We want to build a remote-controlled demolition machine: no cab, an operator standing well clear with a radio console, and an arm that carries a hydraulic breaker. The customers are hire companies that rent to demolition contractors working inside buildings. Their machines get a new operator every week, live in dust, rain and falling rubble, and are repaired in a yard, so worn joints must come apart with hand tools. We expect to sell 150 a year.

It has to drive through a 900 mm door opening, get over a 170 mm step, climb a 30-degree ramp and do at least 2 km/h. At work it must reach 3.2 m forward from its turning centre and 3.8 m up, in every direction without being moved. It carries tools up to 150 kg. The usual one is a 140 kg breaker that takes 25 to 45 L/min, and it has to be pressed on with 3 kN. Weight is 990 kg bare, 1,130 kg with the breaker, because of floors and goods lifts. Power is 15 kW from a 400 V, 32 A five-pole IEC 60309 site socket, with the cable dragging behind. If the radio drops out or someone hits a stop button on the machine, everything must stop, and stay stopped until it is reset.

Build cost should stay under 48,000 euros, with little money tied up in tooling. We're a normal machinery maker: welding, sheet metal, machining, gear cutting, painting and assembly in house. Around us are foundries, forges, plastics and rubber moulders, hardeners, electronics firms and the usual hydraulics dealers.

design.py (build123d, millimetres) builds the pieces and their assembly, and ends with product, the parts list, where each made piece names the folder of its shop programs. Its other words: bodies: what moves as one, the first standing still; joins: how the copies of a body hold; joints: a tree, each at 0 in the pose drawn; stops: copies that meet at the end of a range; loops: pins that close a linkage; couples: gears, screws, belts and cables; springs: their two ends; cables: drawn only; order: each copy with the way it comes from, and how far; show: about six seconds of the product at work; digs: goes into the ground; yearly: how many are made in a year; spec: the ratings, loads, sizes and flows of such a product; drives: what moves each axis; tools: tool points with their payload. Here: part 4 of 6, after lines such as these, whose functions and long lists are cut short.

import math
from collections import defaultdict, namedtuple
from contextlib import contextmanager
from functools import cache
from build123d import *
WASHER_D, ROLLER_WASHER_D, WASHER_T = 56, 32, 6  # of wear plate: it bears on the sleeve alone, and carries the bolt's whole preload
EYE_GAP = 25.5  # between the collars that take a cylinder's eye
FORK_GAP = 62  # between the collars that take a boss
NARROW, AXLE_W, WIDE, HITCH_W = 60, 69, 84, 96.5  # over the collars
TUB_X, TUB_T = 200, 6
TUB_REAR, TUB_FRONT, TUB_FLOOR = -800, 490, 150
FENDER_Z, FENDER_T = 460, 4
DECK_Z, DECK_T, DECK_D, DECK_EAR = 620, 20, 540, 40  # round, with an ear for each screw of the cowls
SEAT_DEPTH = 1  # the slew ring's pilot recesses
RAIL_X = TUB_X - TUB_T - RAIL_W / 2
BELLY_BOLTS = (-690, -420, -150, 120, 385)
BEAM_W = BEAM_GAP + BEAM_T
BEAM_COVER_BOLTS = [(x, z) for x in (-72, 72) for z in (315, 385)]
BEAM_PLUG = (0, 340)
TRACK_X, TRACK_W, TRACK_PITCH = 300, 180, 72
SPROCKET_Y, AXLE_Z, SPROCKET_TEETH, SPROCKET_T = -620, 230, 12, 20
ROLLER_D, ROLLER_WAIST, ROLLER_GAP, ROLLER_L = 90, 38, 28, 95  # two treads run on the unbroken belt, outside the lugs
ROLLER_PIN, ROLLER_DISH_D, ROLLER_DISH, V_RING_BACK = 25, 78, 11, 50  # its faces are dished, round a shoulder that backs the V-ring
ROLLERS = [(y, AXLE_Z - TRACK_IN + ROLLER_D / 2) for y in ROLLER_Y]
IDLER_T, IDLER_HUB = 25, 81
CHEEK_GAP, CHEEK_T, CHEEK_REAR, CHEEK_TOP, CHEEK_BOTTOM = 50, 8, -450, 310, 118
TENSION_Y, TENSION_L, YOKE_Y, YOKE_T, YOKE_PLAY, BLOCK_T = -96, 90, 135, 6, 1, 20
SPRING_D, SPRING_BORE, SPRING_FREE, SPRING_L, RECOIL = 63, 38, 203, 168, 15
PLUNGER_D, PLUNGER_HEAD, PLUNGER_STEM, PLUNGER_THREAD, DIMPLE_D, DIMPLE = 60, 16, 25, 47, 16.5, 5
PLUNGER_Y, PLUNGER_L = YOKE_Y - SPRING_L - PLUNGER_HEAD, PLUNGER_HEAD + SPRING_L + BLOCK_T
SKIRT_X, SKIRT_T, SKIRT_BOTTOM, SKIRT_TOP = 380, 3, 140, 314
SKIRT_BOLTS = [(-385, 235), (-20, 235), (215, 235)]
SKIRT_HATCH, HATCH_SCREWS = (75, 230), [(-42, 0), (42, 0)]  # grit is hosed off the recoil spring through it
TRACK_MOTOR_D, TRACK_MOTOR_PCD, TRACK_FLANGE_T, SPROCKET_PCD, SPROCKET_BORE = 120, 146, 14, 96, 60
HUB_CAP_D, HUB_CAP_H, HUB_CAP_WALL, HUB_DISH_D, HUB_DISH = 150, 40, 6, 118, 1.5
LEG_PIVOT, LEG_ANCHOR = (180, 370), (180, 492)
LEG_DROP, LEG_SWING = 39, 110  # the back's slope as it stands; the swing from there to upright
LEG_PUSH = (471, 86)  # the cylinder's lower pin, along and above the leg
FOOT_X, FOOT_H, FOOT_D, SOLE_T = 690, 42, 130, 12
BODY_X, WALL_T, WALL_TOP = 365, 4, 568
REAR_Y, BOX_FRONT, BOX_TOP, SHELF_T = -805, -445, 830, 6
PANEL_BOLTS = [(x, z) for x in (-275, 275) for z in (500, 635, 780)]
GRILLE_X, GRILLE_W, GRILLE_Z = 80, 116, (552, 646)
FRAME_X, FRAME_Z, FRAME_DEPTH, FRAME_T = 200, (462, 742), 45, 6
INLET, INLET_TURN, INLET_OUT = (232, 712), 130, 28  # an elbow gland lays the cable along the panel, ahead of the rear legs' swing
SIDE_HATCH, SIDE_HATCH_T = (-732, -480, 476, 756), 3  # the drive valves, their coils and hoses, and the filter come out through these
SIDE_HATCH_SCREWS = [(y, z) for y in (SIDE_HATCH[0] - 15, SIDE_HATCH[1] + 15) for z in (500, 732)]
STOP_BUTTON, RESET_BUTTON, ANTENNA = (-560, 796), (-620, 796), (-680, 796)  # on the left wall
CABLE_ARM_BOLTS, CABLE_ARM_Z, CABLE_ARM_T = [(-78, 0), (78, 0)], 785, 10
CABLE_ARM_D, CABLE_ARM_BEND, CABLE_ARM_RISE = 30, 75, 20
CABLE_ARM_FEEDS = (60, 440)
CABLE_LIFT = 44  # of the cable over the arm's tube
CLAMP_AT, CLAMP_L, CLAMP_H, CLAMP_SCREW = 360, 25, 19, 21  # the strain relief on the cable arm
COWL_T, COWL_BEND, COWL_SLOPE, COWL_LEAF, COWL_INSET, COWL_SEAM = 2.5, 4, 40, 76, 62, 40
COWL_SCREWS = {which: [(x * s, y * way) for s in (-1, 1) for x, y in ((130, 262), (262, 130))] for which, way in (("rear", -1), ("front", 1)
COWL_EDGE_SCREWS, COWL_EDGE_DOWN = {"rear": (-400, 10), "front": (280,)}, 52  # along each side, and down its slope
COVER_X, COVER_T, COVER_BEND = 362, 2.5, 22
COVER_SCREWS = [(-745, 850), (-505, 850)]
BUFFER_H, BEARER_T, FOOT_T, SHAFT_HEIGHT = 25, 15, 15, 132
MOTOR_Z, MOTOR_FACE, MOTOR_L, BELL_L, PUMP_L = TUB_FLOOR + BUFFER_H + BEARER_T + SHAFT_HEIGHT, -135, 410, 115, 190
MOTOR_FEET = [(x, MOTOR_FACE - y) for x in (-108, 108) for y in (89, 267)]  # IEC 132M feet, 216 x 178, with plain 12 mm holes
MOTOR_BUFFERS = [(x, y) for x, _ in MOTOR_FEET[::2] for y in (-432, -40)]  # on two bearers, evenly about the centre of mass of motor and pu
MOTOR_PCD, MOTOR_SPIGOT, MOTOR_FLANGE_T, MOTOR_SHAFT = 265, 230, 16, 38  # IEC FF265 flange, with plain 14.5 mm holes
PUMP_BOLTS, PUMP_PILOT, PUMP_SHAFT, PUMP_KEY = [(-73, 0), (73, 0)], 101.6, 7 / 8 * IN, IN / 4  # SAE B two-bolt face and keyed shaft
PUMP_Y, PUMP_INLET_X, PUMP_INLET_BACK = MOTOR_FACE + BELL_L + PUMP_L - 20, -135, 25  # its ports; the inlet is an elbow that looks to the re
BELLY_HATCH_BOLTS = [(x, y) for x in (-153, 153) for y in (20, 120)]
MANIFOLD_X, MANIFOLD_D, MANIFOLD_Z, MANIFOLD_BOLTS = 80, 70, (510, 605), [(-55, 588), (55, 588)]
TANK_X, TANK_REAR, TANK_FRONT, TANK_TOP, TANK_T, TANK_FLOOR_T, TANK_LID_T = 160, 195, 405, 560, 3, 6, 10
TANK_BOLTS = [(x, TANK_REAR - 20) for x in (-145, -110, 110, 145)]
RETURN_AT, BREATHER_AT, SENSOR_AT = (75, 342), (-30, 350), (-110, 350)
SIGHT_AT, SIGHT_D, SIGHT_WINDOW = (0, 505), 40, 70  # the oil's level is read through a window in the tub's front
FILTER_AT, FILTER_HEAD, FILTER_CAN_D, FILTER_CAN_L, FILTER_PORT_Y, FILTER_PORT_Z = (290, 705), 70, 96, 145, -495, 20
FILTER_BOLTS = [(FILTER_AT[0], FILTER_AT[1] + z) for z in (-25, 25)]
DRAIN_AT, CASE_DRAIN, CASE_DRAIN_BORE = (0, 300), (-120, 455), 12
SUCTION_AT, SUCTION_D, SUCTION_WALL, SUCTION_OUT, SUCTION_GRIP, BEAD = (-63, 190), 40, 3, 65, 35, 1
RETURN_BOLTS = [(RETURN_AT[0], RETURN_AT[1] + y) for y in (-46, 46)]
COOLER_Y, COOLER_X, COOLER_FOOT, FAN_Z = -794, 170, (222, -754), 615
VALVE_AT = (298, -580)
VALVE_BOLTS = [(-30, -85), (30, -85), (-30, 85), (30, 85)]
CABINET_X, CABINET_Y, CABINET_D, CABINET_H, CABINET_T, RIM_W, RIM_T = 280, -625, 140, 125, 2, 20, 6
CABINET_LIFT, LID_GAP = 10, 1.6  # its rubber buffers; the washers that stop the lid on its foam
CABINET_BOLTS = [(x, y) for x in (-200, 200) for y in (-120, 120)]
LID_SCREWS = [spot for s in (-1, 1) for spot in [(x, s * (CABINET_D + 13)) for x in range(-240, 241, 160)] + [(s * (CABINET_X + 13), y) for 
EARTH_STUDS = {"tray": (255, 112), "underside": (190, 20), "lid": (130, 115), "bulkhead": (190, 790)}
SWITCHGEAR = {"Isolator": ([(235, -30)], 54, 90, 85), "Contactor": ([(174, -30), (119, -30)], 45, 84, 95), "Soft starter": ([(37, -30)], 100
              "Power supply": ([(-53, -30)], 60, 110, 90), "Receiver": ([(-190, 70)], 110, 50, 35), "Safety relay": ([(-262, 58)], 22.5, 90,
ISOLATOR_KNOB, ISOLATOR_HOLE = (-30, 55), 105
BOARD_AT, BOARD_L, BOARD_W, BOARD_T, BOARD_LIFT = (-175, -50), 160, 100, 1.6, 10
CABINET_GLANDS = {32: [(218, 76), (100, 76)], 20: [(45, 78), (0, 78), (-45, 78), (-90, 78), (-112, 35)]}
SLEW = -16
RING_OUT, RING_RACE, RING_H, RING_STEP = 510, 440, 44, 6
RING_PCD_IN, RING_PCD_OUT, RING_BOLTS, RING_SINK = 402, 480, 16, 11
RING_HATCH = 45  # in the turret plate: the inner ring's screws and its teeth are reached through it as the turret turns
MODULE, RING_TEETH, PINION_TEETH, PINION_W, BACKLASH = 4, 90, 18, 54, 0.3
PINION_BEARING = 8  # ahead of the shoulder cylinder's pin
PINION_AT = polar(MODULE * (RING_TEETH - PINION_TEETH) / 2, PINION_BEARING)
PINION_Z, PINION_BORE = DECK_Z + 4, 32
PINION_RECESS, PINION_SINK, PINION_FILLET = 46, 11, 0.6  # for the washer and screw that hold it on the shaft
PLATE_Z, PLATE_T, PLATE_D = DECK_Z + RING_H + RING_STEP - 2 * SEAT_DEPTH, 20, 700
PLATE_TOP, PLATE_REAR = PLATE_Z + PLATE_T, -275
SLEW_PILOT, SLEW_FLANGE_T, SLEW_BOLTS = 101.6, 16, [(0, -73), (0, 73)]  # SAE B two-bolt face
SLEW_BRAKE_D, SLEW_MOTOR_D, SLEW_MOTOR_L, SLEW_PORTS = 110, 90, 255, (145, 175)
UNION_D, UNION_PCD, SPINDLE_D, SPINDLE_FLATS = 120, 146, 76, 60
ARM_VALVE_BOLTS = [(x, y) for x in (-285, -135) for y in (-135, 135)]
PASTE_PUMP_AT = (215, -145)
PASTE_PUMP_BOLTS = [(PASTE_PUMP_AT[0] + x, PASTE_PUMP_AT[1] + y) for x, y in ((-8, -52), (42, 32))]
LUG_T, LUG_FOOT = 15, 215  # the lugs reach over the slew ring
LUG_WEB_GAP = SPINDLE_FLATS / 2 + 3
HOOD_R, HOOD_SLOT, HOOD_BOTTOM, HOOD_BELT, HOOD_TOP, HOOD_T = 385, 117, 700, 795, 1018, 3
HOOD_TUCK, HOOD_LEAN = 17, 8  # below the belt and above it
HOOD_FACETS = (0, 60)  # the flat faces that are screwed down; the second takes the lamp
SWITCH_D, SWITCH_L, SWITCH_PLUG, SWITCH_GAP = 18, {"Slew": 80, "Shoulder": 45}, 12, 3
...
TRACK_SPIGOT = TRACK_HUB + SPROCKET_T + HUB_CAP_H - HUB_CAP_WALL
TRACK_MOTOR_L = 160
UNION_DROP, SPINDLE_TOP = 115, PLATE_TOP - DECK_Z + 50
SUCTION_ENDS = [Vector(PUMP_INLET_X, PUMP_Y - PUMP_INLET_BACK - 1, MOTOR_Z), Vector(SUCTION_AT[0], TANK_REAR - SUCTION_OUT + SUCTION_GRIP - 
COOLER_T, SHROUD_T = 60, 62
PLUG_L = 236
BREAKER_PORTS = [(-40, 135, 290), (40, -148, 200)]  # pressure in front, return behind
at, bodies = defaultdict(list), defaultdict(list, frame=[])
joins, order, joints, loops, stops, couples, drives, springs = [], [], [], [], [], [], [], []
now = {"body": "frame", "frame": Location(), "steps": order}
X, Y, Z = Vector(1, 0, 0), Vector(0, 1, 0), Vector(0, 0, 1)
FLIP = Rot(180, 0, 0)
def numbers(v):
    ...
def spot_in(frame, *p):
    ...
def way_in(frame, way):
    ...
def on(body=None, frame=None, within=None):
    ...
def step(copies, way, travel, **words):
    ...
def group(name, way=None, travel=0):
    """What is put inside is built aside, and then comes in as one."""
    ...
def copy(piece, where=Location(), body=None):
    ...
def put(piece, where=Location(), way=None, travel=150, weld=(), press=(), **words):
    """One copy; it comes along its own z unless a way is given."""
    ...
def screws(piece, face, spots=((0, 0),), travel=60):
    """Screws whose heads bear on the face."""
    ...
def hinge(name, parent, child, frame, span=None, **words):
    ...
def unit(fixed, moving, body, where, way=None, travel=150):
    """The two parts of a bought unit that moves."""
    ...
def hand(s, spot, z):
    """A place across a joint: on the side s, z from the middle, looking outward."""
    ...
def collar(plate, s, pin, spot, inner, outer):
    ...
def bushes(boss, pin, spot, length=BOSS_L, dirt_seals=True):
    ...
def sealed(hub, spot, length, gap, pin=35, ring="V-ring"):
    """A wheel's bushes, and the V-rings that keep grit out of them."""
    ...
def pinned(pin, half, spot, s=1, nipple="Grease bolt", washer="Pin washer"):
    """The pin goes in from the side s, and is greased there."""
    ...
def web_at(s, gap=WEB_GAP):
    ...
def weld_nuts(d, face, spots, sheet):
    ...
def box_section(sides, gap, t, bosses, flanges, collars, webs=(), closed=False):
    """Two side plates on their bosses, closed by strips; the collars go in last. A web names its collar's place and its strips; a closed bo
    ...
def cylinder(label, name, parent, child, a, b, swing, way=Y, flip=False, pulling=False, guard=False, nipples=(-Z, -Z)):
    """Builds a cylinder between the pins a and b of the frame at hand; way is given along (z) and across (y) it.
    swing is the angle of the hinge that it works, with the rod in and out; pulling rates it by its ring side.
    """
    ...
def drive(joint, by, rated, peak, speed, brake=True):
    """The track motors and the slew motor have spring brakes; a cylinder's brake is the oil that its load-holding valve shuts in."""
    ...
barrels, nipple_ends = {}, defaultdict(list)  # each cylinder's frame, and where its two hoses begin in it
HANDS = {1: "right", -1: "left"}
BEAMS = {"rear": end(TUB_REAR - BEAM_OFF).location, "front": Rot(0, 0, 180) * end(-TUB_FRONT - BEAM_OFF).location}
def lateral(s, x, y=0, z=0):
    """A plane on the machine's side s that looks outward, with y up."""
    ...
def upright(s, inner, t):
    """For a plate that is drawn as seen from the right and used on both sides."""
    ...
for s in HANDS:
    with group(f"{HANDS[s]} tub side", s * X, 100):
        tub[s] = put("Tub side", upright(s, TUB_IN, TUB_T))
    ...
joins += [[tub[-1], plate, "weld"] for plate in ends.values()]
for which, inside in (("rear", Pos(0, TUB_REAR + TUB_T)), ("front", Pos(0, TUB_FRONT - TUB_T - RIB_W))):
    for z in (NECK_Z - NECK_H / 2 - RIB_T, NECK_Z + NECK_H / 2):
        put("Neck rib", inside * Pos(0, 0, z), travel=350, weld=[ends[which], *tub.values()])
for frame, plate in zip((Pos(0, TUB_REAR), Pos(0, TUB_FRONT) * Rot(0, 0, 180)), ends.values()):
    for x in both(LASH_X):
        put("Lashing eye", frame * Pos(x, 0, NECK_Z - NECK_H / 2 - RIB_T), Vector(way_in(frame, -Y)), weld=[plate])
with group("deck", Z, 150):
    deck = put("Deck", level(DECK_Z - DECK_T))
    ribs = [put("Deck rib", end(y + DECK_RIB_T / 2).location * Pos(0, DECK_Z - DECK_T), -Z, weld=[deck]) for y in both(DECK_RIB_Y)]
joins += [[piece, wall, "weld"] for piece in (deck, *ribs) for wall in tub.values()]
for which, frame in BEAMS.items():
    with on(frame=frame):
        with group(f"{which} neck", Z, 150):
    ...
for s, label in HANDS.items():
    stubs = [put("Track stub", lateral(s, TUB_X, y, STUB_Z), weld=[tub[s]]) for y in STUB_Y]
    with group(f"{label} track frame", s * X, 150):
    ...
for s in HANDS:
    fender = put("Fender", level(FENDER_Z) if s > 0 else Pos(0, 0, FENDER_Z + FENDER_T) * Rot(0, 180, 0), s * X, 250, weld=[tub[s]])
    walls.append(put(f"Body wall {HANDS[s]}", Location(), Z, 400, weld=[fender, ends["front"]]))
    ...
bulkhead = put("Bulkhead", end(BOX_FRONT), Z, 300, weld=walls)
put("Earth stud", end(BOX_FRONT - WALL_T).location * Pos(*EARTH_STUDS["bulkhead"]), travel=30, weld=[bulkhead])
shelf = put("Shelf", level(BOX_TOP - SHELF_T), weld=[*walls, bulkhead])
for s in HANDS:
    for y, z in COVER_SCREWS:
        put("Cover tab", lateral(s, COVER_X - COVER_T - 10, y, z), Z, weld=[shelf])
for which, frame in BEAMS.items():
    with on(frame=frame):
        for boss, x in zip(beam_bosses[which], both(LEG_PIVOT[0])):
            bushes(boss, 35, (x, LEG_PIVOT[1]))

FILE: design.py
# valves and cooler in the rear of the body
for s in HANDS:
    put("Drive valve", Pos(s * VALVE_AT[0], VALVE_AT[1], FENDER_Z + FENDER_T), [(0, 0, 16), (0, -10, 0), (s * 200, 0, 0)])
    screws("Bolt M8x16", Pos(s * VALVE_AT[0], VALVE_AT[1], FENDER_Z) * FLIP, VALVE_BOLTS, 25)
put("Return filter", end(BOX_FRONT - WALL_T).location * Pos(*FILTER_AT), [(0, -40, 0), (0, 0, -5), (200, 0, 0)])
screws("Bolt M8x16", end(BOX_FRONT).location * Rot(0, 180, 0), [(-x, z) for x, z in FILTER_BOLTS], 25)
FAN = end(COOLER_Y).location * Pos(0, FAN_Z, -COOLER_T - SHROUD_T)
cooler = [copy("Oil cooler", end(COOLER_Y)), copy("Cooler fan", FAN, "fan")]
step(cooler, [(0, 74, 0), (0, 0, 420)], 0)
for x in both(COOLER_FOOT[0]):
    put("Bolt M8x16", Pos(x, COOLER_FOOT[1], FENDER_Z + FENDER_T + 6), [(0, 0, 20), (0, -100, 0), (0, 0, 400)])
joins.append([put("Cooler seal", end(COOLER_Y).location * Pos(0, FAN_Z - 3), travel=30), cooler[0], "glue"])  # the rear panel presses it, so that all the warm air leaves by the grilles
hinge("fan", "frame", "fan", FAN)
drive("fan", cooler, 0.35, 0.45, 15000, False)

# tracks
for s, label in HANDS.items():
    axle = lateral(s, TUB_X, *SPROCKET).location
    with on(within=axle):
        motor = unit("Track motor", "Track hub", f"{label} sprocket", Location(), travel=TRACK_MOTOR_L + 20)
        screws("Screw M12x35", level(TRACK_FLANGE_T), TRACK_MOTOR_BOLTS, 150)
        with on(f"{label} sprocket"):
            sprocket = put("Sprocket", level(TRACK_HUB))
            screws("Screw M12x40", level(TRACK_HUB + SPROCKET_T), circle_of(SPROCKET_PCD, 6))
            put("Hub cap", level(TRACK_HUB + SPROCKET_T))
            screws("Button screw M10x25", level(TRACK_SPIGOT + HUB_CAP_WALL - HUB_DISH))
    hinge(f"{label} track", "frame", f"{label} sprocket", side(s * TRACK_X).location * Pos(*SPROCKET))
    drive(f"{label} track", motor, 650, 800, 290)
    with on(within=side(s * TRACK_X)):
        with on(within=Plane((PLUNGER_Y + DIMPLE - TENSION_L, AXLE_Z, 0), Y, -X)):
            with group(f"{label} tension screw", [(0, 0, 70), (-250, 0, 0)]):
                put("Tension screw")
                put("Lock nut M16", Pos(0, 0, PLUNGER_Y + DIMPLE - TENSION_L - TENSION_Y), -Z, 90)
        yoke, along = f"{label} yoke", Plane((YOKE_Y, AXLE_Z, 0), Z, X)
        with group(f"{label} idler", [(430, 0, 0), (0, -300, 0)]):
            with on(yoke):
                bridge = put("Yoke bridge", along)
                for way in HANDS:
                    arm = put("Yoke arm", hand(way, IDLER, YOKE_GAP), weld=[bridge])
                    put("Slide block", hand(way, IDLER, YOKE_GAP + YOKE_T), weld=[arm])
            spring = put("Recoil spring", along.offset(-SPRING_L), -X)
            plunger = put("Plunger", along.offset(PLUNGER_Y - YOKE_Y), -X, 200)
            keeper = put("Pin washer", along.offset(BLOCK_T))
            screws("Bolt M12x50", along.offset(BLOCK_T + WASHER_T))  # it draws the spring down to its fitted length
            with on(f"{label} idler"), group(f"{label} idler wheel", X, 200):
                idler = put("Idler disc", Pos(*IDLER, -IDLER_T / 2))
                sealed(put("Idler hub", Pos(*IDLER, -IDLER_HUB / 2), weld=[idler]), IDLER, IDLER_HUB, YOKE_GAP)
        with on(yoke):
            pinned(35, AXLE_W, IDLER, s)
        seats = [spot_in(now["frame"], y, AXLE_Z) for y in (YOKE_Y - SPRING_L, YOKE_Y)]
        springs.append({"copy": spring, "from": ["frame", seats[0]], "to": [yoke, seats[1]]})
        joints.append({"name": f"{label} recoil", "type": "slide", "on": "frame", "moves": yoke, "at": seats[1], "axis": numbers(-Y), "range": [0, RECOIL]})
        stops += [{"joint": f"{label} recoil", "at": travel, "between": [bridge, other]} for travel, other in ((0, keeper), (RECOIL, plunger))]
        wheels = [("idler", yoke, IDLER, idler)]
        for k, spot in enumerate(ROLLERS, 1):  # from the rear, so that each inner bolt passes empty collars
            with on(f"{label} roller {k}"), group(f"{label} roller {k}", -Y, 200):
                roller = put("Track roller", Pos(*spot, -ROLLER_L / 2))
                sealed(roller, spot, ROLLER_L, CHEEK_GAP, ROLLER_PIN, "Roller V-ring")
            pinned(ROLLER_PIN, AXLE_W, spot, s, washer="Roller washer")
            wheels.append((f"roller {k}", "frame", spot, roller))
        track = put("Rubber track", Pos(*SPROCKET), in_place="wound")
        for wheel, carrier, spot, rim in wheels:
            hinge(f"{label} {wheel}", carrier, f"{label} {wheel}", now["frame"] * Pos(*spot))
            couples.append({"follows": f"{label} {wheel}", "drive": f"{label} track", "between": [rim, sprocket], "belt": track})
    hatch = lateral(s, SKIRT_X, *SKIRT_HATCH)
    with group(f"{label} skirt", s * X, 150):
        weld_nuts(8, hatch.location * FLIP, HATCH_SCREWS, put(f"Track skirt {label}", side(s * SKIRT_X)))
        put("Skirt hatch", hatch.offset(SKIRT_T))
        screws("Button screw M8x16", hatch.offset(2 * SKIRT_T), HATCH_SCREWS)
    screws("Button screw M10x20", lateral(s, SKIRT_X + SKIRT_T), [(s * y, z) for y, z in SKIRT_BOLTS])

# rotary union and manifold: their hoses are put on while the tub is still open below
TURRET = Rot(0, 0, SLEW)
union = [copy("Union housing", level(DECK_Z)), copy("Union spindle", TURRET * Pos(0, 0, DECK_Z), "turret")]
step(union, Z, 150)
screws("Bolt M10x25", level(DECK_Z + 12), circle_of(UNION_PCD, 4, 45))
put("Manifold", end(BOX_FRONT), Z, 350)
screws("Bolt M10x20", end(BOX_FRONT - WALL_T), MANIFOLD_BOLTS, 30)

# power pack: built on the belly plate with the pump's hoses on, lifted in from below, and coupled to the manifold from above
MOTOR = Plane((0, MOTOR_FACE, MOTOR_Z), -X, Y).location
UNDERSIDE = Pos(0, 0, TUB_FLOOR - TUB_T) * Rot(0, 180, 0)
with group("power pack", -Z, 520):
    put("Belly plate", level(TUB_FLOOR - TUB_T))
    with group("tank", Z, 100):
        floor = put("Tank floor", level(TUB_FLOOR))
        weld_nuts(10, level(TUB_FLOOR + TANK_FLOOR_T), [DRAIN_AT], floor)
        base = Pos(0, TANK_Y, TUB_FLOOR + TANK_FLOOR_T)
        rear = put("Tank rear wall", base, weld=[floor])
        front = put("Tank front wall", base * Rot(0, 0, 180), Y, weld=[floor, rear])
        stub = put("Suction stub", end(TANK_REAR + STUB_LONG - SUCTION_OUT).location * Pos(*SUCTION_AT), weld=[rear])
        put("Drain nipple", end(TANK_REAR).location * Pos(*CASE_DRAIN), weld=[rear])
        sight = Plane((SIGHT_AT[0], TANK_FRONT, SIGHT_AT[1]), -X, Y)
        weld_nuts(SIGHT_D, sight.offset(-TANK_T).location * FLIP, [(0, 0)], front)
        put("Tank lid", level(TANK_TOP - TANK_LID_T), weld=[rear, front])
        put("Sight glass", sight, travel=30)
        put("Return pipe", Pos(*RETURN_AT, TANK_TOP) * Rot(0, 0, 90), travel=200)
        screws("Screw M8x20", level(TANK_TOP + 8), RETURN_BOLTS)
        put("Breather", Pos(*BREATHER_AT, TANK_TOP))
        put("Oil sensor", Pos(*SENSOR_AT, TANK_TOP), travel=200)
    screws("Bolt M10x25", UNDERSIDE, TANK_BOLTS)
    screws("Stop nut M10", level(TUB_FLOOR + TANK_FLOOR_T), TANK_BOLTS)
    put("Drain plug", Pos(*DRAIN_AT, TUB_FLOOR) * FLIP)
    with on(within=MOTOR), group("motor and pump", [(0, 0, -120), (0, 200, 0)]):
        motor = unit("Motor", "Motor rotor", "rotor", Location())
        with on("rotor"):
            coupling = put("Jaw coupling", press=[motor[1]])
        put("Bell housing")
        for spot in circle_of(MOTOR_PCD, 4, 45):
            put("Bolt M12x30", Pos(*spot, -MOTOR_FLANGE_T) * FLIP, [(0, 0, -32), (*spot, 0)])
        pump, shaft = unit("Pump", "Pump shaft", "rotor", level(BELL_L))
        joins.append([coupling, shaft, "press"])
        screws("Bolt M12x30", level(BELL_L + 14), PUMP_BOLTS, 32)
        with on(frame=Location()):
            for x, _ in MOTOR_FEET[::2]:
                put("Motor bearer", Pos(x, 0, TUB_FLOOR + BUFFER_H), -Z)
            for x, y in MOTOR_FEET:
                foot = Pos(x, y, MOTOR_Z - SHAFT_HEIGHT + FOOT_T)
                put("Washer M10", foot, x * X)
                put("Bolt M10x30", foot * Pos(0, 0, 2), [(0, 0, 32), (x, 0, 0)])
            for spot in MOTOR_BUFFERS:
                put("Motor buffer", Pos(*spot, TUB_FLOOR), -Z, 40)
    screws("Bolt M10x16", UNDERSIDE, MOTOR_BUFFERS)
    with group("suction line", -Y, SUCTION_GRIP):
        suction = put("Suction hose")
        clips = [put("Hose clamp", Plane(spot - 16 * Y, X, Y).location * Rot(0, 0, 180), travel=30) for spot in SUCTION_ENDS]
    joins += [[clip, suction, "clamp"] for clip in clips] + [[suction, spigot, "clamp"] for spigot in (pump, stub)]
    put("Belly hatch", UNDERSIDE)
    screws("Button screw M8x12", UNDERSIDE * Pos(0, 0, WALL_T), BELLY_HATCH_BOLTS)
screws("Bolt M10x20", UNDERSIDE, grid(both(RAIL_X), BELLY_BOLTS))
hinge("motor", "frame", "rotor", MOTOR)
drive("motor", motor, 99, 250, 8700, False)

# legs
LEGS = {f"{which} {HANDS[s * (1 if which == 'rear' else -1)]} leg": frame * Rot(0, 90 - 90 * s, 0) for which, frame in BEAMS.items() for s in HANDS}
LEG = Pos(*LEG_PIVOT) * Rot(0, 0, -LEG_DROP)
for label, frame in LEGS.items():
    outward = 1 if Vector(way_in(frame, Z)).Y * frame.position.Y > 0 else -1
    with on(frame=frame):
        cylinder(label, "Leg", "frame", label, LEG_ANCHOR, spot_in(LEG, *LEG_PUSH)[:2], (LEG_SWING, 0), Z)
        pinned(35, BEAM_W, LEG_ANCHOR, outward)
        with on(label, within=LEG):
            with group(label, X, 620):
                halves = {1: put("Leg half right")}
                floor = put("Leg floor", Pos(*LEG_FLOOR[0]) * Rot(0, 0, heading(*LEG_FLOOR)) * Rot(-90, 0, 0), -Z, weld=[halves[1]])
                webs = {s: put("Leg web", web_at(s), -Z, weld=[floor]) for s in HANDS}
                halves[-1] = put("Leg half left", way=-Z, weld=[halves[1], floor])
                for s, half in halves.items():
                    collar(half, s, 35, (0, 0), FORK_GAP, WIDE)
                    joins += [[webs[s], other, "weld"] for other in (half, collar(half, s, 35, LEG_PUSH, EYE_GAP, WIDE))]
                with on(frame=frame):
                    put("Sole", Plane((FOOT_X, FOOT_H, 0), X, Y), -Y, weld=halves.values())
                    put("Foot pad", Plane((FOOT_X, 0, 0), X, Y), -Y)
            pinned(35, WIDE, (0, 0), outward)
            pinned(35, WIDE, LEG_PUSH, outward)
    hinge(label, "frame", label, frame * LEG, [0, LEG_SWING])
with on(frame=BEAMS["front"]):
    put("Beam cover", level(BEAM_W))
    screws("Bolt M8x16", level(BEAM_W + WALL_T), BEAM_COVER_BOLTS)
with on(frame=BEAMS["rear"]):
    screws("Bolt M12x12", level(BEAM_W), [BEAM_PLUG])

# slew ring
RING_Z = DECK_Z - SEAT_DEPTH
ring = [copy("Slew ring inner", level(RING_Z)), copy("Slew ring outer", TURRET * Pos(0, 0, RING_Z), "turret")]
step(ring, Z, 200)

screws("Screw M12x50", level(RING_Z + RING_H - RING_SINK), circle_of(RING_PCD_IN, RING_BOLTS), 80)

# cowls: later on, as the turret turns, their screws are reached behind its plate or through the windows in it
put("Cowl front", level(DECK_Z), Y, 500)
for s, label in HANDS.items():
    put(f"Cowl rear {label}", level(DECK_Z), s * X, 400)
for which, spots in COWL_SCREWS.items():
    screws("Button screw M8x12", level(DECK_Z + COWL_T), spots, 20)
    for s, y in grid(HANDS, COWL_EDGE_SCREWS[which]):
        screws("Button screw M8x16", cowl_slope(s, y) * Pos(0, 0, COWL_T))

# turret
ARM_PLANE = TURRET * side(0).location
TURRET_GREASE = (-1, "Angled grease bolt")  # its two pins are greased on the left, from above, between the hoods
with on("turret", TURRET):
    with group("turret frame", Z, 150):
        plate = put("Turret plate", level(PLATE_Z))
        for s in HANDS:
            with on(frame=ARM_PLANE), group(f"{HANDS[s]} lug", Y, 100):
                lug = put("Turret lug" if s > 0 else "Turret switch lug", Pos(0, 0, FORK_GAP if s > 0 else -FORK_GAP - LUG_T))
                collar(lug, s, 40, SHOULDER, FORK_GAP, WIDE)
                anchor = collar(lug, s, 40, SHOULDER_ANCHOR, EYE_GAP, WIDE)
                web = put("Lug web", web_at(s, LUG_WEB_GAP), -Y, weld=[anchor])
            joins += [[lug, plate, "weld"], [web, plate, "weld"]]
        for s in HANDS:
            seats = [put("Hood bracket", Rot(0, 0, 90 - s * (90 - angle)), weld=[plate]) for angle in HOOD_FACETS] + [put("Hood stay", hood_stay(s), weld=[plate])]
            for bracket, (face, spots), back in zip(seats, hood_fixings(s), (0, 0, STAY_BACK)):
                weld_nuts(8, face.offset(-HOOD_T - back - WALL_T).location * Rot(0, 180, 0), spots, bracket)
    screws("Screw M12x45", level(PLATE_TOP), circle_of(RING_PCD_OUT, RING_BOLTS))
    put("Tube plug", Pos(*polar(RING_PCD_IN / 2, RING_HATCH), PLATE_TOP), travel=30, press=[plate])
hinge("slew", "frame", "turret", Pos(0, 0, PLATE_Z))


def rocker_angle(tilt):
    eye = polar(HITCH_L, tilt, (ARM3_L, 0))
    d = math.dist(ARM3_ROCKER, eye)
    return heading(ARM3_ROCKER, eye) + math.degrees(math.acos((ROCKER_L ** 2 + d * d - LINK_L ** 2) / (2 * ROCKER_L * d)))


def seen_from(frame, other, spot):
    return spot_in(frame.inverse() * other, *spot)[:2]


POSE = {joint: angles[0] for joint, angles in ANGLES.items()}
SPAN = {joint: [low - pose, high - pose] for joint, (pose, low, high) in ANGLES.items()}
ARM1 = ARM_PLANE * Pos(*SHOULDER) * Rot(0, 0, POSE["shoulder"])
ARM2 = ARM1 * Pos(ARM1_L, 0) * Rot(0, 0, POSE["elbow"])
ARM3 = ARM2 * Pos(ARM2_L, 0) * Rot(0, 0, POSE["outer elbow"])
HITCH = ARM3 * Pos(ARM3_L, 0) * Rot(0, 0, POSE["tilt"])
ROCKER = ARM3 * Pos(*ARM3_ROCKER) * Rot(0, 0, rocker_angle(POSE["tilt"]))
LINK = ROCKER * Pos(ROCKER_L, 0) * Rot(0, 0, heading((ROCKER_L, 0), seen_from(ROCKER, HITCH, (HITCH_L, 0))))
BREAKER = HITCH * Plane((HITCH_L / 2, -ADAPTER_DROP - ADAPTER_BASE_T, 0), -Z, -Y).location
axes = {}
for joint, parent, child, frame in (("shoulder", "turret", "arm 1", ARM1), ("elbow", "arm 1", "arm 2", ARM2), ("outer elbow", "arm 2", "arm 3", ARM3), ("tilt", "arm 3", "hitch", HITCH)):
    # the elbow folds right in only with the arm raised clear of the legs
    axes[joint] = hinge(joint, parent, child, frame, SPAN[joint], **({"after": {"shoulder": 60, "outer elbow": 50}} if joint == "elbow" else {}))
hinge("rocker", "arm 3", "rocker", ROCKER)
hinge("link", "rocker", "link", LINK)
loops.append({"between": ["link", "hitch"], "at": spot_in(HITCH, HITCH_L, 0), "axis": way_in(HITCH, Z)})


def standing(s, spot, z):
    """For a bracket that stands square on an arm's side."""
    return Plane((spot[0] + s * GUIDE_T / 2, spot[1], s * z), s * Z, -s * X)


def flanges_of(arm):
    return [(f"{arm} back", Location()), (f"{arm} belly", Location())]


with on("arm 1", ARM1), group("arm 1", X, 250):
    pivots = [(40, (0, 0)), (40, (ARM1_L, 0))]
    *plates, tubes, _ = box_section("Arm 1 side", ARM1_GAP, ARM_T, pivots, flanges_of("Arm 1"), [(40, spot, EYE_GAP, NARROW) for spot in (ARM1_TOE, ARM1_LUG)], closed=True)
    for s, plate in zip((-1, 1), plates):
        put("Hose guide", standing(s, ARM1_GUIDE, ARM1_GAP + ARM_T), s * Z, weld=[plate])
    for tube, (pin, spot) in zip(tubes, pivots):
        bushes(tube, pin, spot)
    for s in HANDS:
        put("Guide liner", standing(s, ARM1_GUIDE, ARM1_GAP + ARM_T), travel=20)
with on("turret", ARM_PLANE):
    pinned(40, WIDE, SHOULDER, *TURRET_GREASE)
with on("arm 2", ARM2):
    SHIELD = Pos(*ARM2_BACK[0]) * Rot(0, 0, heading(ARM2_BACK[1], ARM2_BACK[0])) * Plane((SHIELD_X - ARM2_BACK[0][0], 0, 0), X, Y).location
    with group("arm 2", X, 300):
        *plates, _, strips = box_section("Arm 2 side", FORK_GAP, ARM2_T, [], flanges_of("Arm 2"),
                                         [(40, (0, 0), FORK_GAP, WIDE), (40, (ARM2_L, 0), FORK_GAP, WIDE), (40, ARM2_PUSH, EYE_GAP, WIDE), (40, ARM2_ANCHOR, EYE_GAP, WIDE)],
                                         [("Push web", ARM2_PUSH, (0, 1)), ("Anchor web", ARM2_ANCHOR, (1,))])
        for s, plate in zip((-1, 1), plates):
            for spot in ARM2_GUIDES:
                put("Hose guide", standing(s, spot, FORK_GAP + ARM2_T), s * Z, weld=[plate])
            put("Coupling bracket", standing(s, COUPLING_AT, FORK_GAP + ARM2_T), s * Z, weld=[plate])
        put("Shield seat", SHIELD, weld=strips[:1])
        COUPLINGS = {s: Plane((COUPLING_AT[0] + GUIDE_T / 2, COUPLING_AT[1] + COUPLING_HOLE[1], s * (FORK_GAP + ARM2_T + COUPLING_HOLE[0])), Y, X).location for s in HANDS}
        for coupling in COUPLINGS.values():
            put("Tool coupling", coupling, travel=50)
            put("Lock nut M22", coupling * Pos(0, 0, -GUIDE_T) * FLIP, travel=40)
        put("Hose grommet", standing(-1, COUPLING_AT, FORK_GAP + ARM2_T).location * Pos(*COUPLING_WAY), travel=20)
        for s, spot in grid(HANDS, ARM2_GUIDES):
            put("Guide liner", standing(s, spot, FORK_GAP + ARM2_T), travel=20)
        put("Coupling shield", SHIELD * Pos(0, 0, SHIELD_SEAT))
        screws("Button screw M10x25", SHIELD * Pos(0, 0, SHIELD_SEAT + SHIELD_T), SHIELD_SCREWS)
    pinned(40, WIDE, (0, 0))
with on("arm 3", ARM3), group("arm 3", (1, 1, 0), 350):
    pivots = [(40, (0, 0)), (40, (ARM3_L, 0)), (35, ARM3_ROCKER)]
    *_, tubes, _ = box_section("Arm 3 side", SLIM_GAP, ARM_T, pivots, flanges_of("Arm 3"), [(40, ARM3_HEEL, EYE_GAP, NARROW), (35, ARM3_ANCHOR, EYE_GAP, NARROW)], closed=True)
    for tube, (pin, spot) in zip(tubes, pivots):
        bushes(tube, pin, spot)
with on("arm 2", ARM2):
    pinned(40, WIDE, (ARM2_L, 0))
with on("hitch", HITCH):
    with group("hitch", (1, -1, 0), 300):
        *plates, _, _ = box_section("Hitch side", FORK_GAP, HITCH_T, [], [("Hitch web", Plane((0, -120, 0), X, Y))], [(40, (0, 0), FORK_GAP, HITCH_W), (35, (HITCH_L, 0), FORK_GAP, HITCH_W)])
        for s, plate in zip((-1, 1), plates):
            put("Lock collar", hand(s, HITCH_LOCK, FORK_GAP), travel=80, weld=[plate])
    pinned(40, HITCH_W, (0, 0))
with on("link", LINK), group("link", Y, 200):
    pivots = [(35, (0, 0)), (35, (LINK_L, 0))]
    *_, tubes, _ = box_section("Link cheek", LINK_GAP, LINK_T, pivots, [("Link web", Plane((0, -LINK_T / 2, 0), X, Y))], [])
    for tube, (pin, spot) in zip(tubes, pivots):
        bushes(tube, pin, spot)
with on("hitch", HITCH):
    pinned(35, HITCH_W, (HITCH_L, 0))
with on("rocker", ROCKER):
    with group("rocker", Y, 200):
        box_section("Rocker", FORK_GAP, ROCKER_T, [], [("Rocker tie", Pos(*ROCKER_TIE, -FORK_GAP) * Rot(0, 0, ROCKER_TIE_SLOPE))],
                    [(35, (0, 0), FORK_GAP, WIDE), (35, (ROCKER_L, 0), FORK_GAP, WIDE), (35, ROCKER_PUSH, EYE_GAP, WIDE)])
    pinned(35, WIDE, (0, 0))
    pinned(35, WIDE, (ROCKER_L, 0))

# arm cylinders; those on the back of a link lift by pulling
for joint, (parent, frame, anchor, near), (child, far_frame, eye, far), words in (
        ("shoulder", ("turret", ARM_PLANE, SHOULDER_ANCHOR, WIDE), ("arm 1", ARM1, ARM1_LUG, NARROW), dict(flip=True, pulling=True, nipples=(X, -Z))),
        ("elbow", ("arm 1", ARM1, ARM1_TOE, NARROW), ("arm 2", ARM2, ARM2_PUSH, WIDE), dict(guard=True, nipples=(-X, -Z))),
        ("outer elbow", ("arm 2", ARM2, ARM2_ANCHOR, WIDE), ("arm 3", ARM3, ARM3_HEEL, NARROW), dict(guard=True, nipples=(X, -Z))),
        ("tilt", ("arm 3", ARM3, ARM3_ANCHOR, NARROW), ("rocker", ROCKER, ROCKER_PUSH, WIDE), dict(way=[(0, 61, 0), (0, 150, -200)], flip=True, pulling=True, guard=True, nipples=(X, -Z)))):
    name = joint.capitalize()
    pin = BORES[CYLINDERS[name][0]][2]
    with on(parent, frame):
        axes[joint]["holds_by"] = cylinder(joint, name, parent, child, anchor, seen_from(frame, far_frame, eye), SPAN[joint][::-1 if "pulling" in words else 1], **words)
        pinned(pin, near, anchor, *(TURRET_GREASE if parent == "turret" else ()))
    with on(child, far_frame):
        pinned(pin, far, eye)

# slew drive, arm valves and hoods
PINION = TURRET * Pos(*PINION_AT, PLATE_TOP)
PINION_PHASE = Rot(0, 0, PINION_BEARING - (SLEW + PINION_BEARING) * RING_TEETH / PINION_TEETH)
with on("turret", PINION):
    with group("slew drive", [(0, 0, 80), (30, 0, 0), (0, 0, 300)]):
        motor = [copy("Slew motor"), copy("Slew shaft", PINION_PHASE, "pinion")]
        step(motor, None, 0)
        with on("pinion", within=PINION_PHASE):
            pinion = put("Slew pinion", Pos(0, 0, PINION_Z - PLATE_TOP), -Z, 60)
            recess = Pos(0, 0, PINION_Z + PINION_SINK - PLATE_TOP) * FLIP
            put("Pinion washer", recess, travel=30)
            screws("Button screw M8x20", recess * Pos(0, 0, WASHER_T))
    screws("Screw M12x35", level(SLEW_FLANGE_T), SLEW_BOLTS, 300)
hinge("slew pinion", "turret", "pinion", PINION)
couples.append({"follows": "slew pinion", "drive": "slew", "ratio": -RING_TEETH / PINION_TEETH, "between": [pinion, ring[0]]})
drive("slew", motor, 2500, 3200, 36)
ARM_VALVE = Pos(sum(x for x, _ in ARM_VALVE_BOLTS) / 4, 0, PLATE_TOP)
with on("turret", TURRET):
    SWITCHES = {"Slew": Pos(*SLEW_SWITCH, DECK_Z + SWITCH_GAP), "Shoulder": side(0).location * hand(-1, HEEL_SWITCH, ARM1_GAP + ARM_T + SWITCH_GAP)}
    for (name, face), through in zip(SWITCHES.items(), (PLATE_TOP - DECK_Z, FORK_GAP + LUG_T - ARM1_GAP - ARM_T)):
        put(f"{name} switch", face, travel=through)
        put("Lock nut M18", face * Pos(0, 0, through - SWITCH_GAP), travel=SWITCH_L[name] + SWITCH_PLUG + 5 - through)
    put("Arm valve", ARM_VALVE, travel=300)
    screws("Screw M10x35", level(PLATE_TOP + 22), ARM_VALVE_BOLTS)
    put("Paste pump", Pos(*PASTE_PUMP_AT, PLATE_TOP), travel=300)
    screws("Screw M8x35", level(PLATE_TOP + 24), PASTE_PUMP_BOLTS, 220)
    for s, label in HANDS.items():
        with group(f"{label} hood", s * X, 450):
            put(f"Hood {label}")
            face = hood_facet(90 - s * (90 - HOOD_FACETS[1]), HOOD_LEAN).location * Pos(0, LAMP_UP)
            put("Work lamp", face * Pos(0, 0, -HOOD_T), -Vector(way_in(face, Z)), 60)
            put("Lamp bezel", face, travel=20)
            screws("Button screw M5x12", face * Pos(0, 0, BEZEL_T), LAMP_SCREWS)
        for face, spots in hood_fixings(s):
            screws("Washer M8", face, spots)
            screws("Button screw M8x16", face.offset(1.6), spots)

# rear panel with the cable arm
PANEL = end(PANEL_IN).location
CABLE_ARM = Plane((0, REAR_Y - CABLE_ARM_T, CABLE_ARM_Z), -Y, -X).location
CABLE_RUN = CABLE_ARM * Pos(CABLE_ARM_FEEDS[0], CABLE_ARM_BEND) * Rot(0, 0, CABLE_ARM_RISE) * Pos(0, -CABLE_ARM_BEND)
CABLE_CLAMP, *CABLE_EYES = [CABLE_RUN * Plane((x, 0, 0), -Z, X).location for x in (CLAMP_AT, 110, CABLE_ARM_FEEDS[1] - 16)]
with on(within=PANEL):
    with group("rear panel", [(0, 0, 12), (0, 450, 0)]):
        panel = put("Rear panel")
        for x in both(GRILLE_X):
            put("Grille", Pos(x, sum(GRILLE_Z) / 2, -CABINET_T), -Z, weld=[panel])
        put("Cable arm backing", Pos(0, CABLE_ARM_Z, -CABLE_ARM_T), -Z, weld=[panel])
        top = put("Grille frame", Pos(0, sum(FRAME_Z) / 2, WALL_T), weld=[panel])
        put("Grille frame", Pos(0, sum(FRAME_Z) / 2, WALL_T) * Rot(0, 0, 180), weld=[panel, top])
        put("Elbow gland", Pos(*INLET, WALL_T) * Rot(0, 0, INLET_TURN))
        put("Lock nut M32", Pos(*INLET) * FLIP)
    screws("Bolt M10x16", level(WALL_T), PANEL_BOLTS)
with group("cable arm", -Y, 100):
    foot = put("Cable arm foot", PANEL * Pos(0, CABLE_ARM_Z, WALL_T))
    tube = put("Cable arm", CABLE_ARM, -Y, weld=[foot])
    for eye in CABLE_EYES:
        put("Cable eye", eye, travel=450, weld=[tube])
    with on(frame=CABLE_CLAMP):
        put("Clamp saddle", way=Y, weld=[tube])
        for turn in (180, 0):
            put("Cable clamp", Pos(0, CABLE_LIFT) * Rot(0, 0, turn), Y)
        screws("Screw M8x55", Plane((0, CABLE_LIFT + CLAMP_H, 0), -X, Y), CLAMP_SCREWS)
    put("Tube plug", CABLE_RUN * Plane((CABLE_ARM_FEEDS[1], 0, 0), -Z, X).location, press=[tube])
    for eye in CABLE_EYES:
        put("Cable grommet", eye * Pos(0, CABLE_LIFT), travel=20)
screws("Bolt M10x25", PANEL * Pos(0, CABLE_ARM_Z, WALL_T + CABLE_ARM_T), CABLE_ARM_BOLTS)
for piece, nut, spot in (("Stop button", "Lock nut M22", STOP_BUTTON), ("Reset button", "Lock nut M22", RESET_BUTTON), ("Antenna", "Lock nut M20", ANTENNA)):
    put(piece, wall := lateral(-1, BODY_X, *spot).location)
    put(nut, wall * Pos(0, 0, -WALL_T) * FLIP, [(160, 0, 0), (0, 0, 250)])

for s in HANDS:
    put("Side hatch", upright(s, BODY_X, SIDE_HATCH_T), s * X, 60)
    screws("Button screw M8x16", lateral(s, BODY_X + SIDE_HATCH_T), [(s * y, z) for y, z in SIDE_HATCH_SCREWS])

PLUG_LEAN = 34
PLUG = Pos(217, -1240, 15 * math.sin(math.radians(PLUG_LEAN))) * Rot(0, -PLUG_LEAN, 0) * Pos(0, 0, PLUG_L) * FLIP
put("Supply plug", PLUG, -Y)

# electrical cabinet and rear cover
CABINET = Pos(0, CABINET_Y, BOX_TOP + CABINET_LIFT)
LID_Z = CABINET_H + RIM_T + LID_GAP
BOARD = Pos(*BOARD_AT, BOARD_LIFT) * Rot(0, 0, 180)
with on(within=CABINET):
    screws("Cabinet buffer", level(-CABINET_LIFT), CABINET_BOLTS)
    with group("cabinet", Z, 200):
        tray = put("Cabinet tray")
        sides = [put(f"Cabinet end {label}", upright(s, CABINET_X - CABINET_T, CABINET_T), s * X, weld=[tray]) for s, label in HANDS.items()]
        rim = put("Cabinet rim", level(CABINET_H), weld=[tray, *sides])
        put("Earth stud", Pos(*EARTH_STUDS["tray"], CABINET_T), weld=[tray])
        put("Earth stud", Pos(*EARTH_STUDS["underside"]) * FLIP, weld=[tray])
        for spot in BOARD_POSTS:
            put("Stand-off", Pos(*spot), -Z, 30, press=[tray])
        for d, spots in CABINET_GLANDS.items():
            for spot in spots:
                put(f"Cable gland M{d}", Pos(*spot) * FLIP)
                put(f"Lock nut M{d}", Pos(*spot, CABINET_T), travel=200)
        for name, (spots, *_) in SWITCHGEAR.items():
            for spot in spots:
                put(name, Pos(*spot, CABINET_T), [(-45, 0, 0), (0, 0, 200)] if name == "Isolator" else Z, 200)
            screws("Screw M4x12", level(CABINET_T + 4), gear_screws(name), 200)
            screws("Stop nut M4", Rot(0, 180, 0), [(-x, y) for x, y in gear_screws(name)])
        put("Isolator handle", lateral(1, CABINET_X, *ISOLATOR_KNOB), travel=20)
        put("Control board", BOARD, travel=200)
        screws("Pan screw M3x6", level(BOARD_LIFT + BOARD_T), BOARD_POSTS, 200)
    screws("Stop nut M6", level(CABINET_T), CABINET_BOLTS, 200)
    joins.append([put("Cabinet seal", level(CABINET_H + RIM_T)), rim, "glue"])
    screws("Washer M6", level(CABINET_H + RIM_T), LID_SCREWS)
    with group("cabinet lid", Z, 100):
        lid = put("Cabinet lid", level(LID_Z))
        put("Earth stud", Pos(*EARTH_STUDS["lid"], LID_Z) * FLIP, weld=[lid])
    screws("Button screw M6x10", level(LID_Z + CABINET_T), LID_SCREWS)
with group("rear cover", Z, 260):
    back = put("Cover back")
    for s, label in HANDS.items():
        put(f"Cover side {label}", upright(s, COVER_X - COVER_T, COVER_T), s * X, weld=[back])
for s in HANDS:
    screws("Button screw M8x12", lateral(s, COVER_X), [(s * y, z) for y, z in COVER_SCREWS])

# breaker on its adapter
with on("hitch", HITCH):
    with group("tool", [(-65, 0, 0), (0, -350, 0)]):
        base = put("Adapter base", HITCH.inverse() * BREAKER * Pos(0, 0, -ADAPTER_BASE_T))
        hooks = {s: put("Adapter hook", Pos(0, 0, HOOK_GAP if s > 0 else -HITCH_W), Y, weld=[base]) for s in HANDS}
        for s, hook in hooks.items():
            put("Cone seat", hand(s, CONE_SEAT, HOOK_GAP), travel=40, weld=[hook])
        with on(frame=BREAKER):
            breaker = [copy("Breaker"), copy("Chisel", body="chisel"), copy("Breaker nose", level(BREAKER_L))]
            step(breaker, Z, 100)
            screws("Bolt M12x35", Pos(0, 0, -ADAPTER_BASE_T) * FLIP, ADAPTER_BOLTS, 45)
    put("Lock pin", hand(1, HITCH_LOCK, -HITCH_W), travel=2 * HITCH_W + 10)
    for s in HANDS:
        cone = hand(s, HITCH_LOCK, HOOK_GAP + CONE_TAKE_UP)
        put("Lock cone", cone, travel=20)
        put("Pin washer", cone * Pos(0, 0, CONE_L), travel=20)
        screws("Bolt M12x30", cone * Pos(0, 0, CONE_L + WASHER_T), travel=35)
joints.append({"name": "blow", "type": "slide", "on": "hitch", "moves": "chisel", "at": spot_in(BREAKER, 0, 0, BREAKER_L), "axis": way_in(BREAKER, Z), "range": list(both(CHISEL_TRAVEL))})
stops += [{"joint": "blow", "at": v, "between": breaker[1::-1]} for v in both(CHISEL_TRAVEL)]
drive("blow", breaker[:2], 5000, 20000, 600, False)


# ---------------------------------------------------------------- hoses and cables
# Mains: 400 V, 32 A from the plug through the isolator, which trips on overload and short circuit, two contactors in series and the soft starter to the 15 kW motor (29 A).
# The power supply is fed ahead of the contactors. Its 24 V go out on three fuses: control board and lamps (3 A), cooler fan (5 A), safety relay and valve blocks (1.2 A a section, 10 A at once).
# The valve blocks have their own drivers. They take the receiver's commands over CAN, which runs from the board to the left block, the right block and the slip ring.
# The board feeds the oil sensor, the filter's switch and the pump's pressure sensor with 24 V, reads them and the motor's thermistor, and switches the second contactor, soft starter, fan and lamps.
# Stop: each of the safety relay's two channels runs through one contact of the stop button and one stop relay of the receiver, which also opens when the radio link fails.
# Its four contacts feed the first contactor's coil, the board's SAFE rail (second contactor and soft starter; the controller reads it and clears its run order), the drive valves and the arm valve.
# It stays off when the stop is released. Only a press of the reset button, or of the console's start button, closes it again, and only if both contactors' mirror contacts show them open.
# Arm guard: the arm valve's driver feeds and reads the two inductive switches. With the shoulder under 58 degrees it stops the slew on entering the rear sector, and lets it only back out;
# within that sector it won't lower the shoulder past this angle, and runs the other axes at creep speed. A switch that is dead reads as "rear" or "low".
# The earth cores of supply and motor end on the cabinet's stud; lid and chassis have straps and studs of their own.
# Oil: tank, pump, manifold, valve blocks (the arm's through the rotary union), cylinders and motors, cooler, filter, tank. Each block has its own return to the cooler.
# The three sensing lines meet in the manifold's shuttle valves, and one line leads on to the pump's regulator.

BEND = 3.8  # radius, in diameters
RETURN, MAIN, TOOL, BRANCH = 26, 24, 20, 18  # outside diameters of DN19, DN16, DN12 and DN10: 55 L/min run at 3.2 m/s in the first and 4.6 m/s in the second
WORK, LEG_HOSE, PASTE_HOSE, PILOT, MAINS, CORES, LEAD, EARTH = 12, 10, 7, 8, 17, 10, 6, 5
cables = []


def pts(frame, *corners):
    return [spot_in(frame, *c) for c in corners]


def cable(d, *runs, finish="black rubber"):
    """Each run is a body and the corners that lie on it. A hose slides in the guides and necks, and draws its slack from its loops."""
    through = []
    for body, *corners in runs:
        corners = [Vector(*c) for c in corners]
        ways = [(b - a).normalized() for a, b in zip(corners, corners[1:])]
        spots = [(corners[0], ways[0])]
        for corner, a, b in zip(corners[1:], ways, ways[1:]):
            short = BEND * d * math.tan(math.radians(a.get_angle(b) / 2))
            crown = [(corner + (b - a).normalized() * (math.hypot(short, BEND * d) - BEND * d), (a + b).normalized())] if a.get_angle(b) > 45 else []
            spots += [(corner - a * short, a), *crown, (corner + b * short, b)]
        through += [[body, numbers(p), numbers(way)] for p, way in (*spots, (corners[-1], ways[-1]))]
    cables.append({"d": d, "finish": finish, "through": through})


def fixed(d, *corners, frame=Location(), body="frame", **words):
    cable(d, (body, *pts(frame, *corners)), **words)


def to_port(label, k, *corners):
    """The last run of a hose, in its cylinder's own sizes."""
    return f"{label} barrel", *pts(barrels[label], *corners, nipple_ends[label][k])


# oil in the carrier
VALVE_TOP, VALVE_FRONT, VALVE_REAR, COOLER_FRONT = FENDER_Z + FENDER_T + 104, VALVE_AT[1] + 74, VALVE_AT[1] - 74, COOLER_Y + COOLER_T
REGULATOR_Y, REGULATOR_Z, MANIFOLD_FRONT = PUMP_Y - 80, MOTOR_Z + 95, BOX_FRONT + MANIFOLD_D
drain_x, drain_z = polar(75, heading((0, MOTOR_Z), CASE_DRAIN), (0, MOTOR_Z))
fixed(TOOL, (drain_x, 60, drain_z), (CASE_DRAIN[0], 60, CASE_DRAIN[1]), (CASE_DRAIN[0], TANK_REAR - 28, CASE_DRAIN[1]))

fixed(MAIN, (70, PUMP_Y, MOTOR_Z), (166, PUMP_Y, MOTOR_Z + 14), (130, -60, 500), (55, -280, 530), (55, MANIFOLD_FRONT, 530))
fixed(PILOT, (-14, REGULATOR_Y, REGULATOR_Z), (-14, 25, REGULATOR_Z), (-50, -60, 490), (-50, -300, 530), (-50, MANIFOLD_FRONT, 530))
fixed(MAIN, (*polar(UNION_D / 2, 280), 568), (20, -145, 522), (20, MANIFOLD_FRONT, 530))
fixed(PILOT, (-20, -35, DECK_Z - UNION_DROP), (-20, -35, 460), (-20, -160, 500), (-20, -300, 530), (-20, MANIFOLD_FRONT, 530))
fixed(RETURN, (*polar(UNION_D / 2, 240), 522), (-120, -208, 522), (-120, -380, 494), (-120, COOLER_FRONT, 494))
filter_x, filter_in, filter_out = FILTER_AT[0] - 40, FILTER_AT[1] + FILTER_PORT_Z, FILTER_AT[1] - FILTER_PORT_Z
fixed(RETURN, (135, COOLER_FRONT, 745), (135, FILTER_PORT_Y, filter_in), (filter_x, FILTER_PORT_Y, filter_in))
fixed(RETURN, (filter_x, FILTER_PORT_Y, filter_out), (135, FILTER_PORT_Y, filter_out), (135, FILTER_PORT_Y, 485), (255, -290, 485), (255, 150, 485), (255, RETURN_AT[1], TANK_TOP + 22), (RETURN_AT[0] + 48, RETURN_AT[1], TANK_TOP + 22))
for s, label in HANDS.items():
    fixed(BRANCH, (s * MANIFOLD_X, -425, 530), (s * 286, -425, 530), (s * 286, VALVE_FRONT, 530))
    fixed(TOOL, (s * VALVE_AT[0], VALVE_REAR, 500), (s * VALVE_AT[0], COOLER_Y + 30, 500), (s * COOLER_X, COOLER_Y + 30, 500))
    fixed(PILOT, (s * MANIFOLD_X, -395, 552), (s * 312, -395, 552), (s * 312, VALVE_FRONT, 552))
    for k, (x, top, drop) in enumerate(((285, 615, 180), (311, 640, 160))):
        def from_valve(section):
            y = VALVE_AT[1] + 36 * section
            return (s * x, y, VALVE_TOP), (s * x, y, top), (s * drop, y, top)

        fixed(WORK, *from_valve(0), (s * drop, VALVE_AT[1], 440), (s * (drop - 60 - 15 * k), SPROCKET_Y, 360), (s * (drop - 60 - 15 * k), SPROCKET_Y, AXLE_Z + 52))
        neck_x, neck_z, y = s * (20 + 25 * k), 350 - 30 * k, VALVE_AT[1] - 36
        ways = {"rear": (*from_valve(-1), (s * drop, y, neck_z), (neck_x, -730, neck_z)) if k == 0 else (*from_valve(-1), (s * drop, y, 385), (s * 150, -690, neck_z), (neck_x, -765, neck_z)),
                "front": (*from_valve(1), (s * drop, y + 72, 430 - 20 * k), (s * 178, -300, 430 - 20 * k), (s * 178, 280, 430 - 20 * k), (s * 178, 444, neck_z), (neck_x, 444, neck_z))}
        for which, way in ways.items():
            leg = f"{which} {label} leg"
            root, across = abs(neck_x), 32 * k - 14
            rise = pts(BEAMS[which], *[(neck_x * (1 if which == "rear" else -1), z, depth) for z, depth in ((neck_z, -125), (350, -72))]) if k else []
            beam = rise + pts(LEGS[leg], (root, 350, across), (root, 273, across), (root + 78 + 6 * k, 273, across), (root + 78 - 5 * k, 335, across))  # a loop gives slack for the leg's swing
            cable(LEG_HOSE, ("frame", *way, *beam), to_port(leg, k, *([(0, 84, -14), (0, 48.5, -7)], [(20, 84, -14), (20, 48, -7), (20, 48, 110), (48.5, 16, 175), (48.5, 0, 215)])[k]))

# oil on the turret and the arm
ARM_PORTS = [[(ARM_VALVE.position.X + x, -90 + 36 * section, PLATE_TOP + 114) for x in (13, -13)] for section in range(6)]
WINDOW_1, WINDOW_2 = ARM1_GAP + ARM_T + GUIDE_OUT / 2, FORK_GAP + ARM2_T + GUIDE_OUT / 2


def off_valve(section, k, top):
    x, y, z = ARM_PORTS[section][k]
    return (x, y, z), (x, y, top)


def on_turret(*corners):
    return "turret", *pts(TURRET, *corners)


def up_the_arm(s, y, z, *onward, guides=2):
    """Through the guides on the side s; y and z are the place in their windows."""
    (x1, y1), (x2, y2) = ARM1_GUIDE, ARM2_GUIDES[0]
    z1, z2 = s * (WINDOW_1 + z), s * (WINDOW_2 + z)
    return (("arm 1", *pts(ARM1, (70, y1 + y, z1 + s * 18), (125, y1 + y, z1), (x1 + 25, y1 + y, z1), (x1 + 60, y1 + y + 8, z1 + s * 10))),
            ("arm 2", *pts(ARM2, (x2 - 60, y2 + y + 8, z2 + s * 12), (x2 - 25, y2 + y, z2), (ARM2_GUIDES[guides - 1][0] + 25, y2 + y, z2), *onward)))


# The arm's hoses cross each joint close to its axis, and their bows under the hoods and at the joints pay out the rest.
SPINDLE_Z = PLATE_TOP + 30
for d, x, rear, port, z in ((MAIN, -13, -224, -200, 738), (RETURN, 13, -240, -225, 768)):
    fixed(d, (x, -36, SPINDLE_Z), (x, rear, z + 4), (port, rear, z), (port, -128, z), frame=TURRET, body="turret")
fixed(PILOT, (-15, -20, DECK_Z + SPINDLE_TOP), (-15, -20, 783), (-22, -165, 778), (-175, -175, 788), (-175, -128, 788), frame=TURRET, body="turret")
fixed(PASTE_HOSE, (-248, -128, 790), (-248, -165, 800), (-190, -235, 833), (140, -235, 833), (PASTE_PUMP_AT[0] + 17, -235, 798), (PASTE_PUMP_AT[0] + 17, PASTE_PUMP_AT[1] - 43, 798), frame=TURRET, body="turret")
for k in (0, 1):
    way_y, way_z = COUPLING_AT[1] + COUPLING_WAY[1] - 7 + 14 * k, -FORK_GAP - ARM2_T - COUPLING_WAY[0]
    port_x, port_z = PINION_AT[0] + 66, PLATE_TOP + SLEW_PORTS[k]
    cable(WORK, on_turret(*off_valve(1, k, 860 + 24 * k), (-100, -100 - 18 * k, 850 + 20 * k), (60, -125 - 18 * k, 840 + 20 * k), (port_x, -85, port_z), (port_x, PINION_AT[1] - 28, port_z)))
    cable(WORK, on_turret(*off_valve(3, k, 925 + 30 * k), (-158 - 16 * k, -10 + 28 * k, 925 + 35 * k)), to_port("shoulder", k, *([(46, 56, 56)], [(108, 56, 110), (0, 56, 125), (0, 59, 300)])[k]))
    cable(WORK, on_turret(*off_valve(5, k, 868 + 20 * k), (-175, 190 + 14 * k, 868 + 20 * k), (-140, 250 + 4 * k, 860 + 28 * k)), to_port("elbow", k, *([(-46, 56, 56)], [(-45, 69, 108), (5, 75, 120), (78, 43, 190), (59, 0, 280)])[k]))
    cable(WORK, on_turret(*off_valve(2, k, 908 + 22 * k), (-100 - 10 * k, -178 - 16 * k, 900 + 18 * k), (200, -178 - 18 * k, 915 + 12 * k), (262 + 16 * k, -40, 900), (262 + 16 * k, 182 + 16 * k, 780), (190, 182 + 16 * k, 790 - 16 * k)),
          *up_the_arm(1, -24, 7 - 14 * k, (340 + 270 * k, -14, WINDOW_2 + 18 - 18 * k), guides=1 + k), to_port("outer elbow", k, ((60, 51, 56), (54, 0, 340))[k]))
    cable(WORK, on_turret(*off_valve(4, k, 975 - 30 * k), (-280, 218 - 18 * k, 790), (-190, 200 - 18 * k, 790)),
          *up_the_arm(-1, -26 + 16 * k, 0, (740, way_y, way_z), (860, way_y, way_z), (900, way_y, way_z - 8 + 6 * k)),
          to_port("tilt", 1 - k, *([(106, -15, 70), (52, 0, 170), (48.5, 0, 320)], [(46, 48.5, 56)])[k]))
TOOL_IN = {s: pts(COUPLINGS[s], (0, 0, -120), (0, 0, -30)) for s in HANDS}
cable(TOOL, on_turret(*off_valve(0, 0, 963), (-120, -220, 938), (280, -220, 925), (310, 135, 780), (200, 135, 790)), *up_the_arm(1, 18, -6, *TOOL_IN[1]))
cable(MAIN, on_turret(*off_valve(0, 1, 1000), (-345, 150, 812), (-210, 150, 812)), *up_the_arm(-1, 18, 0, *TOOL_IN[-1]))
# The tool hoses hang free between coupling and breaker, and their bows flatten as the tool tilts: 1430 mm reach it in any pose.
for s, d, (x, y, z), loop in ((1, TOOL, BREAKER_PORTS[0], [(83, 255, 125), (250, 350, 135), (460, 375, 130)]), (-1, MAIN, BREAKER_PORTS[1], [(85, 70, -165), (190, 65, -180), (400, -50, -130)])):
    cable(d, ("arm 2", *pts(ARM2 * COUPLINGS[s], (0, 0, 84), (0, 0, 100))), ("arm 3", *pts(ARM3, *loop)), ("hitch", *pts(BREAKER, (x, y + s * 55, 20), (x, y, z - 70), (x, y, z))))
PASTE_OUT = (PASTE_PUMP_AT[0] + 17, PASTE_PUMP_AT[1] - 10, PLATE_TOP + 180)
cable(PASTE_HOSE, on_turret(PASTE_OUT, (*PASTE_OUT[:2], 901), (240, -60, 887), (245, 160, 800), (185, 160, 800)),
      *up_the_arm(1, -4, 0, (660, -10, 100), (740, -14, 100), (860, -14, 100)), ("arm 3", *pts(ARM3, (40, 40, 122), (110, 45, 115), (220, 10, 72), (450, -20, 72), (540, -10, 100))),
      ("hitch", *pts(BREAKER, (-160, 0, 30), (-160, 0, 400), (-92, 0, 400))))

# mains
GLAND_Y = CABINET_Y + CABINET_GLANDS[32][0][1]
(supply_x, _), (motor_x, _) = CABINET_GLANDS[32]
PANEL_RUN, (knee_x, knee_z) = REAR_Y - INLET_OUT, polar(95, INLET_TURN, INLET)
fixed(MAINS, spot_in(PLUG, 0, 0, 0), spot_in(PLUG, 0, 0, -90), (-10, -1320, 620), spot_in(CABLE_EYES[1], 0, CABLE_LIFT, 125),
      (0, *height_at(PANEL_RUN, *[spot_in(eye, 0, CABLE_LIFT)[1:] for eye in CABLE_EYES])), (knee_x, PANEL_RUN, knee_z), spot_in(at["Elbow gland"][0], 0, 0, INLET_OUT), finish="#b9a870 plastic")
# the same cable goes on behind the gland's elbow
fixed(MAINS, (INLET[0], PANEL_RUN, INLET[1]), (INLET[0], -720, INLET[1]), (supply_x, GLAND_Y, INLET[1]), (supply_x, GLAND_Y, 916), (supply_x, CABINET_Y - 9, 916), finish="#b9a870 plastic")
fixed(MAINS, (70, CABINET_Y, 926), (motor_x, GLAND_Y, 926), (motor_x, GLAND_Y, 740), (35, GLAND_Y, 600), (35, GLAND_Y, MOTOR_Z + 145), (35, MOTOR_FACE - 260, MOTOR_Z + 145))
ROW = [(x, SWITCHGEAR[name][1] / 2) for name in ("Isolator", "Contactor", "Soft starter") for x, _ in SWITCHGEAR[name][0]]
for (a, half_a), (b, half_b) in zip(ROW, ROW[1:]):
    fixed(CORES, (a - half_a, -30, 75), (b + half_b, -30, 75), frame=CABINET)
fixed(LEAD, (218, -75, 40), (218, -122, 40), (-38, -122, 40), (-38, -85, 40), frame=CABINET)

# earth
(stud_x, stud_y), EARTH_TOP, GREEN = EARTH_STUDS["tray"], CABINET_T + EARTH_H, {"finish": "#7fae2c plastic"}
